Our foundry moves rough castings between fettling, machining and despatch, and stores them in stacks on the floor.
We need a stackable steel pallet container, open at the top, that gives access through all four sides.

1. Quantity is 300 a year. The price aim is €900 each.
2. It carries 1,800 kg of castings and holds at least 0.9 m³. No casting is under 50 mm in any direction, and none may fall out.
3. Marked floor bays and the truck loading plan fix the footprint at 1,524 x 1,219 mm, within 13 mm.
4. Three full containers stand on each other under a beam 2,900 mm above the floor.
5. Empty, it weighs no more than 320 kg.
6. Our lift trucks must be able to carry it from any side. Their forks are 102 mm wide and 1,067 mm long, at various spreads. Each side needs two entries of at least 200 x 75 mm.
7. Drivers set containers down up to 10 mm out of line in either direction. The upper one must then settle into place by itself.
8. One person opens any side without tools, lifting no more than 200 N. This must also work with full containers on top, and must leave at least 280 mm of clear height to reach through.
9. An opened side stays attached and stands out no more than 25 mm beyond the footprint.
10. One end holds a job card 203 mm wide, readable when the container is closed.
11. It lives in damp, unheated sheds and needs protection against rust.
12. The maker is a general steel fabricator working in small batches. There is no budget for press dies.

**Design reasoning**

**What the loads come to**

I rate the floor at 17.8 kN (4,000 lb), just above the 1,800 kg asked. With an empty mass of 280 to 290 kg, two full tubs put 41 kN on the bottom one's posts. The bottom tub then presses on the ground with about 61.5 kN.

Loose castings also push sideways. I take half their vertical pressure, which is 8.7 kPa per metre of depth.

**Opening a side under a full stack**

1. *The stack stands on four corner posts.* A load-bearing rim would pass through the sides that must open. Each post carries 10.3 kN on 847 mm², or 12 MPa, so the walls and doors stay out of the load path.

2. *The upper half of each side is a door that folds down.* A panel that slides up needs 323 mm above it, and a stacked tub leaves 48 mm. A full-height door of 649 mm would strike the ground, because the floor is only 158 mm up. On a long side it would also weigh about 22 kg, over the 200 N limit. The half-height long door weighs 13.5 kg, or 133 N.

3. *The door's own weight latches it.* Bolts or spring catches would be bought parts against the €900 aim. Here the ends of the door's top rail drop into J-shaped keepers on the posts. A lift of 18 mm clears the keepers' lips, and the pivot housings stop the lift at 22 mm. The keepers' taller backs stop a lifted door from falling inward. Under a stacked tub a fully lifted door keeps 48 − 22 = 26 mm above it, and 25 mm as it swings, so fingers over its top rail, which need 25 mm by ISO 13854, are not crushed as drawn. Nothing is left there for errors in making, so the jig must not let the gap above the shut door fall below 48 mm. Posts 18 mm shorter, with a lift of 27 mm, would leave 3 mm. Taller posts alone would need a gap of 27 + 25 = 52 mm above the shut door, which the smallest casting could pass.

4. *The pivots are 12 mm pins in upright slots.* Each slot is a slice of 20 x 40 mm tube with a 3 mm wall, so the pin can rise 34 − 12 = 22 mm and cannot leave. The pins sit outboard of both frames, so the door turns 182° and its top rail rests on the wall's stiles. Its lower edge then hangs about 186 mm above the ground, clear of the fork openings.

5. *The door frame stops 33 mm short of each post.* The housings and keepers take up 25.4 mm there. With 1.5 mm of end play the widest gap there is 34.5 mm, which the smallest casting cannot pass.

**Getting 1,067 mm forks under the load**

6. *Two cross members stand at the thirds of the length.* With a single one in the middle, forks from a short side could find no support more than 25 mm past the load's centre, and the tub would balance there. With two, the tips pass the far one by 43 mm. They may carry the whole payload between them: 8.9 kN each over 1,104 mm gives 152 MPa in 50.8 mm square tube with a 3 mm wall.

7. *Six bearers run lengthwise in two rows, 700 mm apart.* Forks from a long side lie parallel to the cross members and could miss them. They always cross the bearers, and pass the far row by 89 mm.

8. *The long base rails are the same tube.* In a stack the tub hangs from its corners, and each cross member puts 3.0 kN on the rail, 455 mm from its end. That gives about 169 MPa with no help from wall or runner. S235 yields at 235 MPa.

9. *The floor is 5 mm plate.* The payload spreads to 11.3 kPa. A strip held at both edges across the 436 mm bay sees 0.0113 × 436² / (2 × 5²) = 43 MPa. A 10 mm plate would resist dropped castings better, but it adds 67 kg and breaks the mass limit.

10. *Runners close the fork openings below.* They are 50.8 x 12 mm flat bar with both ends turned up. Eight bends carry the stack at 7.7 kN each; on a 24 mm lever that is 151 MPa. If an uneven floor leaves only four bearing, it is about 303 MPa, so the runners are S355. Everything else is S235.

11. *Centre plates and angle-iron guides steer the forks.* The openings are at least 304 x 90 mm.

**Letting a tub find its place**

12. *Each post's open foot is a socket for the pin below.* The socket is 41.3 mm wide and the pin 31.75 mm, with an 11 mm nose radius, so a pin enters up to 15 mm off centre. At 10 mm off, the foot meets the nose where it slopes about 32°. The pins guide the tub before its runners drop between the lower posts.

13. *A 6 mm sleeve surrounds each post's lower end.* Rails and runners weld to it, and it thickens the corner where trucks hit.

**Making 300 a year without dies**

- Posts, sleeves, rails, bearers, stiles, guides and housings are sawn square from stock sections. Fixed rails, bearers and runners are gauged to +0/−3 mm, so they fit between their neighbours.
- Floor, sheets, caps and card holder are laser cut. The brake folds the card pocket and centre plates.
- Runners and keepers are bent flat bar, with an inside radius of at least one thickness.
- Stacking pins are turned in one chucking. Pivot pins are cropped bar.
- Frames are MIG welded in jigs. Sheets leave 10 mm of frame bare for stitch welds, and closed tubes keep a vent in one seam.
- The finished tub is painted. Galvanising would cost more and could warp the 2 mm door sheets.
- As drawn, only stock steel, welding wire, shielding gas and paint are bought.

**Order of assembly**

1. Join the long rails, cross members, bearers and short rails.
2. Add centre plates, guides and runners, then the floor.
3. Weld the wall and door frames flat, with their sheets. Weld the pivot pins to the doors.
4. Tack the walls to the floor.
5. Build each corner from cap, pin, post and sleeve. Bring it in from outside against the jig's stops, then run all seams.
6. Slip the housings over the pins, shim each door shut, and weld housings and keepers to the posts.
7. Add the card holder and paint.

**Check against the brief**

1. Price: not costed; steel, hours, paint and dampers are to be priced against the €900 before release. Stock sections, weight latches and the absence of dies serve it.
2. Payload: met by calculation at 17.8 kN; dropped castings are to be tested. Volume: met, 1.02 m³. Castings kept in: met as drawn with the doors shut, widest gap 48 mm, above a door in a stack, though sawing and welding errors could use up the 2 mm left, so the jig must hold it under 50 mm and first tubs are to be measured; missed with a door open, which can release those heaped above the wall. Captive bars behind each door, under 50 mm apart and lifted off one by one from the top, must hold these back. Their section and the guides that keep them captive are to be worked out, and only 30 kg is left for them, the catches and the dampers.
3. Footprint: met as drawn, 1,524 x 1,219 mm; welding distortion is to be measured.
4. Three high: height met, 2,635 mm, with room to lift the top tub over the pins. The corner welds under a full stack are to be tested.
5. Mass: met as drawn, 280 to 290 kg; to be added up again with the bars, catches and dampers.
6. Forks: met for entry and reach on all sides. Carrying a full tub is to be tested.
7. Self-alignment: entry met as drawn, 15 mm against 10 mm. Sliding into place under a full load is to be tested.
8. Lift: met at 133 N for the heavier doors when no castings lean on them. With a full load behind a long door it is missed: the castings push with 0.64 kN, and friction of 0.2 on both faces brings the lift to about 390 N. The bars must take this push off the doors, and their own lift is to be worked out. Reach-through height: met as drawn, about 345 mm between the open door's upper edge and the tub above. Room to swing under a stack: met as drawn, since a fully lifted door reaches 830 mm up as it turns and the runner above stands at 855 mm, 25 mm clear.
9. Open door: met as drawn, captive and about 16 mm proud. A resting place for the lifted-off bars, no more than 25 mm proud and with 280 mm left to reach through, is still to be found.
10. Card: met when closed for print kept within the pocket's window, as the pocket is 206 mm wide inside for the 203 mm card and its window shows 171 mm of that. The open door hides it.
11. Rust: to be tested.
12. Maker: met, no dies.

Weak spots, all still open:

- Nothing damps a dropped door. A long one releases about 13.5 × 9.81 × 0.30 = 40 J, which can injure a hand or leg. A damper on each door must slow its fall; its size, and its place within the 25 mm allowed outside, are to be worked out.
- A door let go too far from the keepers' backs can perch on the lips, unlatched, so safe latching is missed. A self-dropping catch on each side must hold a perched door until released by hand. Its pivot, its stop and its way past the moving door are to be worked out.
- The weld from runner to base rail joins 12 mm to 3 mm, so the welder must hold the arc on the runner. Trial welds, cut through, must show fusion into both before release.

I have yet to put the bars, catches and dampers into the model that follows, and it is not released for making until all are in.

design.py (build123d, millimetres) builds the pieces and their assembly, and ends with product, the parts list, where each made piece names the folder of its shop programs. Its other words: bodies: what moves as one, the first standing still; joins: how the copies of a body hold; joints: a tree, each at 0 in the pose drawn; stops: copies that meet at the end of a range; order: each copy with the way it comes from, and how far; show: about six seconds of the product at work; carries: the load of its use; yearly: how many are made in a year; spec: the ratings, loads, sizes and flows of such a product.

FILE: design.py
"""Stackable welded steel tub on a four-way fork base, with four lift-and-drop doors."""
from math import asin, degrees

from build123d import *


WIDTH, LENGTH, HEIGHT = 1219.2, 1524, 926

# Fixed rails, bearers and runners are drawn at their greatest length, with their root gaps shut
FIT_UP = 3  # they are gauged to +0 and this much under

# Corners: 2 in square tube in a 2.5 in sleeve; the open foot takes the pin of the tub below
POST, POST_R = 50.8, 6
POST_WALL = 4.76  # 3/16 in
SLEEVE, SLEEVE_R, SLEEVE_WALL, SLEEVE_H = 63.5, 9, 6, 254
SLEEVE_PLAY = (SLEEVE - POST) / 2 - SLEEVE_WALL  # the post is clamped to the sleeve's inboard walls to weld
FOOT_Z = 25.4  # the post runs through its sleeve to the foot
PLATE_T = 6  # caps and centre plates
PIN_D, PIN_H, PIN_NOSE_R = 31.75, 46, 11  # 1 1/4 in stacking pin
PIN_FOOT_D, PIN_FOOT_R, CAP_EDGE_R = 35, 4, 2.5
SPIGOT_D, SPIGOT_H, CAP_HOLE_D = 24.6, 12, 25
CAP_Z = HEIGHT - PIN_H - PLATE_T
POST_X, POST_Y = ((size - SLEEVE) / 2 - SLEEVE_PLAY for size in (WIDTH, LENGTH))
SHORT, LONG = 2 * POST_X - POST, 2 * POST_Y - POST  # clear spans between the posts

# Base: fork openings 90 high and over 300 wide, for forks of 4 x 42 in or longer
RAIL, RAIL_R, RAIL_Z = 50.8, 6, 102
TUBE_WALL = 3
BAYS, BEARER_PITCH = 3, 700  # from any side the fork tips pass the far cross member or row of bearers
CROSS_PITCH = 2 * POST_Y / BAYS
RUNNER_W, RUNNER_T, RUNNER_R = 50.8, 12, 18  # on an uneven floor the eight bends carry the whole stack
CENTRE_W, WING, WING_ANGLE, WING_R = 388, 50, 45, 8
GUIDE_LEG, GUIDE_AT = 50.8, 580
GUIDE_T = 6.35  # 1/4 in
SET_BACK = 4  # of centre plates and fork guides, behind the rail's face
FLOOR_T, FLOOR_GAP, NOTCH_R = 5, 2.5, 4
FLOOR_Z, PROP_H = RAIL_Z + RAIL, RAIL_Z - RUNNER_T

# Walls and doors: frames of 1 in square tube, with the sheet inside
TUBE, TUBE_R, STILE_H = 25.4, 4, 272
FRAME_Y = 5.5  # middle of the frames, inboard of the middle of the posts; keepers and housings seat on the posts' flats
WALL_INSET, DOOR_INSET = 9, 33  # from the post to the end stile
DOOR_GAP = 3  # over the wall when shut, and past the sleeves when open
END_PLAY = 1.5  # from the post to the pivot pin, set as the pin is welded
LUG_PLAY = SLEEVE_WALL + END_PLAY + DOOR_GAP  # from the post to the end of the door's top rail
WALL_SHEET_T, DOOR_SHEET_T, SHEET_R = 2.5, 2, 2
LAND = 10  # frame left bare round a sheet for its stitch welds; weld beads are not drawn
FRAME_H = STILE_H + 2 * TUBE
WALL_Z = FLOOR_Z + FLOOR_T
DOOR_Z = WALL_Z + FRAME_H + DOOR_GAP
SHEET_Y = FRAME_Y + TUBE / 2

# Pivots: a pin rides in a slice of rectangular tube, whose floor carries the door and whose roof ends the lift
PIVOT_D, PIVOT_L, PIVOT_CHAMFER = 12, 70, 1
HOUSING_W, HOUSING_H, HOUSING_L = 20, 40, 25.4
HOUSING_WALL = 3
PIVOT_Y, PIVOT_Z = FRAME_Y - (TUBE + PIVOT_D) / 2, DOOR_Z + TUBE / 2
LIFT = HOUSING_H - 2 * HOUSING_WALL - PIVOT_D  # ends a finger's room under the runner of a tub stacked on top
SWING = round(180 + degrees(asin(PIVOT_D / (FRAME_H - TUBE / 2))), 1)  # the top rail lies on the wall's three stiles

# Keepers: J-shaped cradles for the ends of a door's top rail; one fillet from inside ties two backs to the post's corner
KEEPER_W, KEEPER_T, KEEPER_R = 25.4, 4, 4
KEEPER_BACK, KEEPER_LIP, KEEPER_PLAY = 49, 14, 1
LEAD_IN, LEAD_IN_ANGLE = 8, 35  # the flared tip of the lip
KEEPER_D = TUBE + 2 * (KEEPER_PLAY + KEEPER_T)
KEEPER_Z = DOOR_Z + FRAME_H - TUBE - KEEPER_PLAY - KEEPER_T

# Card holder, for a card 8 in wide
CARD_X, CARD_Z = -399, 187
CARD_T, CARD_R = 1.5, 1.5  # sheet and inside bend radius
BACK_H, BACK_R, BACK_LAND = 155, 8, 3
POCKET_W, POCKET_H, POCKET_D = 209, 106, 9
POCKET_ARM, POCKET_BAND, POCKET_SIDE = 19, 54, 92
POCKET_RELIEF = 4  # open corners between the folded edges
FLARE, FLARE_ANGLE, TIP_R = 12, 30, 4
SLOT_W, SLOT_H, SLOT_PITCH, SLOT_Z, SLOT_R = 74, 20, 94, 33, 2
NICK_D = 8  # in the middle of the pocket's rim

ON_BASE = (Align.CENTER, Align.MIN)


def tube(plane, length, w, h, wall, r):
    """A length of hollow section, centred on the plane."""
    with BuildPart() as part:
        with BuildSketch(plane):
            RectangleRounded(w, h, r)
            RectangleRounded(w - 2 * wall, h - 2 * wall, r - wall, mode=Mode.SUBTRACT)
        extrude(amount=length / 2, both=True)
    return part.part


def upright(height, size, wall, r):
    return tube(Plane.XY.offset(height / 2), height, size, size, wall, r)


def base_tube(length):
    return tube(Plane.YZ, length, RAIL, RAIL, TUBE_WALL, RAIL_R)


def frame_rail(length):
    return tube(Plane.YZ, length, TUBE, TUBE, TUBE_WALL, TUBE_R)


def panel(w, h, t, r=SHEET_R):
    """An upright sheet that stands on the x axis, its thickness toward +y."""
    with BuildPart() as part:
        with BuildSketch(Plane.XZ):
            RectangleRounded(w, h, r, align=ON_BASE)
        extrude(amount=-t)
    return part.part


def runner(span):
    """Flat bar with its ends turned up along the sleeves."""
    with BuildPart() as part:
        with BuildSketch(Plane.XZ) as side:
            Rectangle(span - 2 * SLEEVE_WALL, RAIL_Z, align=ON_BASE)
            with Locations((0, RUNNER_T)):
                Rectangle(span - 2 * (SLEEVE_WALL + RUNNER_T), RAIL_Z, align=ON_BASE, mode=Mode.SUBTRACT)
            fillet(side.vertices().group_by(Axis.Y)[1], RUNNER_R)
            fillet(side.vertices().group_by(Axis.Y)[0], RUNNER_R + RUNNER_T)
        extrude(amount=RUNNER_W / 2, both=True)
    return part.part


def make_post():
    return upright(CAP_Z - FOOT_Z, POST, POST_WALL, POST_R)


def make_sleeve():
    return upright(SLEEVE_H, SLEEVE, SLEEVE_WALL, SLEEVE_R)


def make_post_cap():
    with BuildPart() as part:
        with BuildSketch():
            RectangleRounded(POST, POST, POST_R)
            Circle(CAP_HOLE_D / 2, mode=Mode.SUBTRACT)
        extrude(amount=PLATE_T)
        fillet(part.faces().sort_by(Axis.Z)[-1].outer_wire().edges(), CAP_EDGE_R)
    return part.part


def make_stacking_pin():
    """A round nose finds the socket; the foot blends into the cap, and the spigot is welded under it."""
    with BuildPart() as part:
        with BuildSketch(Plane.XZ) as half:
            Rectangle(PIN_FOOT_D / 2, PIN_H, align=Align.MIN)
            with Locations((PIN_D / 2, 0)):
                RectangleRounded(PIN_D, 2 * PIN_H, PIN_FOOT_R, align=Align.MIN, mode=Mode.SUBTRACT)
            fillet(half.vertices().group_by(Axis.Y)[-1].sort_by(Axis.X)[-1], PIN_NOSE_R)
            Rectangle(SPIGOT_D / 2, SPIGOT_H, align=(Align.MIN, Align.MAX))
        revolve(axis=Axis.Z)
    return part.part


def make_short_base_rail():
    return base_tube(SHORT - 2 * SLEEVE_WALL)


def make_long_base_rail():
    return base_tube(LONG - 2 * SLEEVE_WALL)


def make_cross_member():
    return base_tube(2 * POST_X - RAIL)


def make_fork_bearer():
    return base_tube(CROSS_PITCH - RAIL)


def make_short_runner():
    return runner(SHORT)


def make_long_runner():
    return runner(LONG)


def make_centre_plate():
    """Props the rail on the runner; its wings steer the forks into the openings."""
    with BuildPart() as part:
        with BuildSketch():
            with BuildLine() as face:
                front = Line((-CENTRE_W / 2, 0), (CENTRE_W / 2, 0))
                PolarLine(front @ 1, WING, WING_ANGLE)
                PolarLine(front @ 0, WING, 180 - WING_ANGLE)
                fillet(face.vertices().group_by(Axis.Y)[0], WING_R + PLATE_T)
                offset(amount=PLATE_T, side=Side.LEFT)
            make_face()
        extrude(amount=PROP_H)
    return part.part


def make_fork_guide():
    """Angle iron, set with its heel outward."""
    with BuildPart() as part:
        with BuildSketch():
            Rectangle(GUIDE_LEG, GUIDE_T, align=Align.MIN)
            Rectangle(GUIDE_T, GUIDE_LEG, align=Align.MIN)
        extrude(amount=PROP_H)
    return part.part


def make_floor():
    """Lies on the base rails, under the walls, and is notched round the sleeves; welds under it are ground flush."""
    reach = TUBE / 2 - FRAME_Y  # flush with the walls: one row of stitches takes wall, floor and base rail
    notch = SLEEVE + 2 * FLOOR_GAP
    with BuildPart() as part:
        with BuildSketch():
            Rectangle(2 * (POST_X + reach), 2 * (POST_Y + reach))
            with GridLocations(2 * POST_X, 2 * POST_Y, 2, 2):
                RectangleRounded(notch, notch, NOTCH_R, mode=Mode.SUBTRACT)
        extrude(amount=FLOOR_T)
    return part.part


def make_stile():
    return upright(STILE_H, TUBE, TUBE_WALL, TUBE_R)


def make_short_wall_bottom_rail():
    return frame_rail(SHORT - 2 * SLEEVE_WALL)


def make_long_wall_bottom_rail():
    return frame_rail(LONG - 2 * SLEEVE_WALL)


def make_short_wall_top_rail():
    return frame_rail(SHORT)


def make_long_wall_top_rail():
    return frame_rail(LONG)


def make_short_wall_sheet():
    return panel(SHORT - 2 * (WALL_INSET + LAND), FRAME_H - LAND, WALL_SHEET_T)


def make_long_wall_sheet():
    return panel(LONG - 2 * (WALL_INSET + LAND), FRAME_H - LAND, WALL_SHEET_T)


def make_short_door_bottom_rail():
    return frame_rail(SHORT - 2 * DOOR_INSET)


def make_long_door_bottom_rail():
    return frame_rail(LONG - 2 * DOOR_INSET)


def make_short_door_top_rail():
    return frame_rail(SHORT - 2 * LUG_PLAY)


def make_long_door_top_rail():
    return frame_rail(LONG - 2 * LUG_PLAY)


def make_short_door_sheet():
    return panel(SHORT - 2 * (DOOR_INSET + LAND), FRAME_H - 2 * LAND, DOOR_SHEET_T)


def make_long_door_sheet():
    return panel(LONG - 2 * (DOOR_INSET + LAND), FRAME_H - 2 * LAND, DOOR_SHEET_T)


def make_pivot_pin():
    with BuildPart() as part:
        with BuildSketch(Plane.YZ):
            Circle(PIVOT_D / 2)
        extrude(amount=PIVOT_L / 2, both=True)
        chamfer(part.edges().filter_by(GeomType.CIRCLE), PIVOT_CHAMFER)
    return part.part


def make_pivot_housing():
    return tube(Plane.YZ, HOUSING_L, HOUSING_W, HOUSING_H, HOUSING_WALL, TUBE_R)


def make_keeper():
    """The lip leads the door in and holds it shut; the taller back stops the lifted one from falling inward."""
    half = KEEPER_D / 2
    with BuildPart() as part:
        with BuildSketch(Plane.YZ):
            with BuildLine() as face:
                Polyline((half, KEEPER_BACK), (half, 0), (-half, 0), (-half, KEEPER_LIP))
                PolarLine((-half, KEEPER_LIP), LEAD_IN, 90 + LEAD_IN_ANGLE)
                fillet(face.vertices().group_by(Axis.Y)[0], KEEPER_R + KEEPER_T)
                fillet(face.vertices().sort_by_distance((-half, KEEPER_LIP))[0], KEEPER_R)
                offset(amount=KEEPER_T, side=Side.RIGHT)
            make_face()
        extrude(amount=KEEPER_W / 2, both=True)
    return part.part


def make_card_back():
    return panel(POCKET_W + 2 * BACK_LAND, BACK_H, CARD_T, BACK_R)


def make_card_pocket():
    """A U-shaped front on three folded edges; the tips of its arms flare out to lead the card in."""
    bend = CARD_R + CARD_T
    with BuildPart() as part:
        # front, bottom edge and flare
        with BuildSketch(Plane.YZ):
            with BuildLine() as face:
                Polyline((POCKET_D, 0), (0, 0), (0, POCKET_H))
                PolarLine((0, POCKET_H), FLARE, 90 + FLARE_ANGLE)
                fillet(face.vertices().sort_by_distance((0, 0))[0], bend)
                fillet(face.vertices().sort_by_distance((0, POCKET_H))[0], CARD_R)
                offset(amount=CARD_T, side=Side.RIGHT)
            make_face()
        extrude(amount=POCKET_W / 2 - POCKET_RELIEF, both=True)
        # side edges
        with BuildSketch(Plane.XY.offset(POCKET_RELIEF)) as plan:
            Rectangle(POCKET_W, POCKET_D, align=ON_BASE)
            with Locations((0, CARD_T)):
                Rectangle(POCKET_W - 2 * CARD_T, POCKET_D, align=ON_BASE, mode=Mode.SUBTRACT)
            fillet(plan.vertices().group_by(Axis.Y)[1], CARD_R)
            fillet(plan.vertices().group_by(Axis.Y)[0], bend)
        extrude(amount=POCKET_SIDE)
        extrude(Plane.XZ * pocket_openings(), amount=FLARE, both=True, mode=Mode.SUBTRACT)
        through_sheet = part.edges().filter_by(lambda edge: abs(edge.length - CARD_T) < 0.01)
        fillet(through_sheet.group_by(Axis.Z)[-1], TIP_R)
    return part.part


def pocket_openings():
    with BuildSketch() as openings:
        with Locations((0, POCKET_BAND)):
            RectangleRounded(POCKET_W - 2 * POCKET_ARM, POCKET_H, SLOT_R, align=ON_BASE)
            Circle(NICK_D / 2)
        with Locations((0, SLOT_Z)), GridLocations(SLOT_PITCH, 0, 2, 1):
            RectangleRounded(SLOT_W, SLOT_H, SLOT_R)
    return openings.sketch


# Each side has its origin on the floor midway between its posts, with +y inward.
# The right and back sides repeat the left and front, without the card holder
SIDE_NAMES = ("front", "right", "back", "left")
SIDES = [(Rot(Z=90 * i) * Pos(Y=-(POST_Y, POST_X)[i % 2]), (SHORT, LONG)[i % 2]) for i in range(4)]
SHORT_SIDES, LONG_SIDES = SIDES[::2], SIDES[1::2]


def corners(z, outboard=0):
    return [side * Pos(-(span + POST) / 2 - outboard, -outboard, z) for side, span in SIDES]


def middles(sides, y, z):
    return [side * Pos(0, y, z) for side, _ in sides]


def under_floor(columns, rows, turn):
    return [p * Pos(Z=RAIL_Z + RAIL / 2) * Rot(Z=turn) for p in GridLocations(BEARER_PITCH, CROSS_PITCH, columns, rows)]


def ends(inset, y, z):
    return [side * Pos(way * (span / 2 - inset), y, z) for side, span in SIDES for way in (-1, 1)]


def stiles(inset, z):
    return [side * Pos(way * (span / 2 - inset - TUBE / 2), FRAME_Y, z + TUBE) for side, span in SIDES for way in (-1, 0, 1)]


if __name__ == "__main__":
    low, high, face = TUBE / 2, FRAME_H - TUBE / 2, SET_BACK - RAIL / 2
    guides = [place * Pos(X=x) * Rot(Z=45) for place in middles(LONG_SIDES, face, RUNNER_T) for x in (-GUIDE_AT, GUIDE_AT)]
    card = Pos(CARD_X, SHEET_Y - POST_Y - CARD_T, CARD_Z)
    assembly = Compound(children=[
        *corners(FOOT_Z) * make_post(),  # Post
        *corners(FOOT_Z, SLEEVE_PLAY) * make_sleeve(),  # Sleeve
        *corners(CAP_Z) * make_post_cap(),  # Post cap
        *corners(CAP_Z + PLATE_T) * make_stacking_pin(),  # Stacking pin
        *middles(SHORT_SIDES, 0, RAIL_Z + RAIL / 2) * make_short_base_rail(),  # Short base rail
        *middles(LONG_SIDES, 0, RAIL_Z + RAIL / 2) * make_long_base_rail(),  # Long base rail
        *under_floor(1, BAYS - 1, 0) * make_cross_member(),  # Cross member
        *under_floor(2, BAYS, 90) * make_fork_bearer(),  # Fork bearer
        *middles(SHORT_SIDES, 0, 0) * make_short_runner(),  # Short runner
        *middles(LONG_SIDES, 0, 0) * make_long_runner(),  # Long runner
        *middles(SIDES, face, RUNNER_T) * make_centre_plate(),  # Centre plate
        *guides * make_fork_guide(),  # Fork guide
        Pos(Z=FLOOR_Z) * make_floor(),  # Floor-1
        *middles(SHORT_SIDES, FRAME_Y, WALL_Z + low) * make_short_wall_bottom_rail(),  # Short wall bottom rail
        *middles(LONG_SIDES, FRAME_Y, WALL_Z + low) * make_long_wall_bottom_rail(),  # Long wall bottom rail
        *middles(SHORT_SIDES, FRAME_Y, WALL_Z + high) * make_short_wall_top_rail(),  # Short wall top rail
        *middles(LONG_SIDES, FRAME_Y, WALL_Z + high) * make_long_wall_top_rail(),  # Long wall top rail
        *middles(SHORT_SIDES, SHEET_Y, WALL_Z) * make_short_wall_sheet(),  # Short wall sheet
        *middles(LONG_SIDES, SHEET_Y, WALL_Z) * make_long_wall_sheet(),  # Long wall sheet
        *(stiles(WALL_INSET, WALL_Z) + stiles(DOOR_INSET, DOOR_Z)) * make_stile(),  # Stile
        *middles(SHORT_SIDES, FRAME_Y, DOOR_Z + low) * make_short_door_bottom_rail(),  # Short door bottom rail
        *middles(LONG_SIDES, FRAME_Y, DOOR_Z + low) * make_long_door_bottom_rail(),  # Long door bottom rail
        *middles(SHORT_SIDES, FRAME_Y, DOOR_Z + high) * make_short_door_top_rail(),  # Short door top rail
        *middles(LONG_SIDES, FRAME_Y, DOOR_Z + high) * make_long_door_top_rail(),  # Long door top rail
        *middles(SHORT_SIDES, SHEET_Y, DOOR_Z + LAND) * make_short_door_sheet(),  # Short door sheet
        *middles(LONG_SIDES, SHEET_Y, DOOR_Z + LAND) * make_long_door_sheet(),  # Long door sheet
        *ends(END_PLAY + PIVOT_L / 2, PIVOT_Y, PIVOT_Z) * make_pivot_pin(),  # Pivot pin
        *ends(HOUSING_L / 2, PIVOT_Y, PIVOT_Z + LIFT / 2) * make_pivot_housing(),  # Pivot housing
        *ends(KEEPER_W / 2, FRAME_Y, KEEPER_Z) * make_keeper(),  # Keeper
        card * Pos(Z=-BACK_LAND) * make_card_back(),  # Card back-1
        card * Pos(Y=-POCKET_D) * make_card_pocket(),  # Card pocket-1
    ])


UP, DOWN = [0, 0, 1], [0, 0, -1]
PIECES = ["Post", "Sleeve", "Post cap", "Stacking pin", "Cross member", "Centre plate", "Fork guide", "Floor", "Stile",
          "Pivot pin", "Pivot housing", "Keeper", "Card back", "Card pocket", "Fork bearer"]
PIECES += [f"{size} {name}" for size in ("Short", "Long") for name in (
    "base rail", "runner", "wall bottom rail", "wall top rail", "wall sheet", "door bottom rail", "door top rail", "door sheet")]
MATERIALS = {name: "structural steel S355" if "runner" in name else "mild steel S235" for name in PIECES}
FINISH = "#8b9c9c paint"


def copies(name, count, group=0):
    return [f"{name}-{count * group + n + 1}" for n in range(count)]


def put(names, way, travel=100):
    return {"put": names, "from": way, "travel": travel}


def welds(these, those):
    # MIG welds; a tube that is shut at both ends keeps a gap in one seam as its vent
    return [[a, b, "weld"] for a in these for b in those]

def side_plan(i):
    """The welds, assembly steps and door joint of one side, with the corner at its left end."""
    place, name = SIDES[i][0], SIDE_NAMES[i]
    along, inward = ([round(v) for v in axis.direction] for axis in (place.x_axis, place.y_axis))
    outward = [-v for v in inward]

    def own(piece):
        return f"{('Short', 'Long')[i % 2]} {piece}-{i // 2 + 1}"

    def framed(kind, group):
        bottom, top, sheet = (own(f"{kind} {piece}") for piece in ("bottom rail", "top rail", "sheet"))
        uprights = copies("Stile", 3, group)
        steps = [{"put": [bottom]}, put(uprights, UP), put([top], UP), put([sheet], inward)]
        return steps, welds(uprights, [bottom, top]) + welds([sheet], [bottom, top, *uprights])

    posts, sleeves = ([f"{piece}-{n % 4 + 1}" for n in (i, i + 1)] for piece in ("Post", "Sleeve"))
    cap, pin, plate = (copies(piece, 1, i) for piece in ("Post cap", "Stacking pin", "Centre plate"))
    pivots, housings, keepers = (copies(piece, 2, i) for piece in ("Pivot pin", "Pivot housing", "Keeper"))
    props = plate + (copies("Fork guide", 2, i // 2) if i % 2 else [])
    wall_steps, wall_welds = framed("wall", i)
    door_steps, door_welds = framed("door", i + 4)
    door_steps.append(put(pivots, outward))
    door = f"{name} door"
    return {
        "body": [copy for step in door_steps for copy in step["put"]],
        "joins": [*welds(pin, cap), *welds(cap + sleeves[:1], posts[:1]),
                  *welds([own("base rail"), own("runner")], sleeves + props),
                  *welds([own("runner")], [own("base rail")]),  # a 3 mm fillet, with the arc held on the runner
                  *welds([own("base rail"), own("wall bottom rail"), own("wall sheet")], ["Floor-1"]),
                  *wall_welds, *welds([own("wall bottom rail")], sleeves), *welds([own("wall top rail")], posts),
                  *door_welds, *welds(pivots, [own("door bottom rail")]),
                  *[[fitting, post, "weld"] for fitting, post in zip(housings + keepers, 2 * posts)]],
        "joint": [{"name": door, "type": "turn-slide", "on": "tub", "moves": door,
                   "at": list((place * Pos(0, PIVOT_Y, PIVOT_Z)).position), "axis": UP, "about": along,
                   "range": {"slide": [0, LIFT], "turn": [0, SWING]},
                   # the rail clears the lips at about four fifths of the lift; past them the door swings at any height
                   "after": {f"{door}.slide": LIFT},
                   "holds_by": "hand"}],
        # each stop acts at both ends of the door, and the left one is named
        "stops": [*[{"joint": f"{door}.slide", "at": at, "between": [pivots[0], housings[0]]} for at in (0, LIFT)],
                  {"joint": f"{door}.turn", "at": 0, "between": [own("door top rail"), keepers[0]]},
                  {"joint": f"{door}.turn", "at": SWING, "between": [own("door top rail"), copies("Stile", 3, i)[0]]}],
        # the corner is clamped onto the ends of the tacked sides, against the jig's stops; then all seams are run
        "corner": [{"group": f"{name} corner", "steps": [{"put": cap}, put(pin, UP), put(posts[:1], DOWN),
                                                        put(sleeves[:1], DOWN, 300)]},
                   put([f"@{name} corner"], [out - v for out, v in zip(outward, along)])],
        "skid": [put(props, DOWN), put([own("runner")], DOWN, 120)],
        "wall": [{"group": f"{name} wall", "steps": wall_steps}, put([f"@{name} wall"], outward)],
        # the housings ride in loose on the pins; they and the keepers are set from the shimmed door, then welded
        "door": [{"group": door, "steps": [*door_steps, put(housings[:1], [-v for v in along]), put(housings[1:], along)]},
                 put([f"@{door}"], outward), {"put": keepers, "path": [[0, 0, -60], [100 * v for v in outward]]}],
    }


PLANS = [side_plan(i) for i in range(4)]
CROSS_MEMBERS, BEARERS = copies("Cross member", BAYS - 1), copies("Fork bearer", 2 * BAYS)
SHORT_RAILS, LONG_RAILS = copies("Short base rail", 2), copies("Long base rail", 2)
BAY_ENDS = [SHORT_RAILS[0], *CROSS_MEMBERS, SHORT_RAILS[1]]


def all_sides(key):
    return [item for plan in PLANS for item in plan[key]]


def near_doors(motion, to, seconds):
    return {"move": {f"{name} door.{motion}": to for name in ("front", "left")}, "seconds": seconds}

product = {
    "name": "Stackable steel tub with four drop doors",
    "yearly": 300,
    "pieces": {name: {"folder": name.lower().replace(" ", "_"), "material": MATERIALS[name], "finish": FINISH}
               for name in PIECES},
    "bodies": {"tub": [], **{f"{name} door": plan["body"] for name, plan in zip(SIDE_NAMES, PLANS)}},
    "joins": [*all_sides("joins"), *welds(CROSS_MEMBERS, LONG_RAILS + ["Floor-1"]),
              *[weld for bay in range(BAYS) for weld in welds(BEARERS[bay::BAYS], BAY_ENDS[bay:bay + 2] + ["Floor-1"])],
              *welds(["Card back-1"], ["Card pocket-1", "Short wall sheet-1"])],
    "joints": all_sides("joint"),
    "stops": all_sides("stops"),
    "order": [{"put": LONG_RAILS[:1]}, put(CROSS_MEMBERS, UP), put(LONG_RAILS[1:], UP),
              put(BEARERS, UP), put(SHORT_RAILS, UP), *all_sides("skid"),
              put(["Floor-1"], UP), *all_sides("wall"), *all_sides("corner"), *all_sides("door"),
              {"group": "card holder", "steps": [{"put": ["Card back-1"]}, put(["Card pocket-1"], [0, -1, 0])]},
              put(["@card holder"], [0, -1, 0])],
    "show": [near_doors("slide", LIFT, 0.6), near_doors("turn", SWING, 1.8), near_doors("slide", 0, 0.6),
             near_doors("slide", LIFT, 0.6), near_doors("turn", 0, 1.8), near_doors("slide", 0, 0.6)],
    "carries": [{"on": ["Floor-1"], "newtons": 17800},
                {"on": copies("Post cap", 4), "newtons": 41000}],
    "spec": {"size": [WIDTH, LENGTH, HEIGHT], "grams": 288000},
}
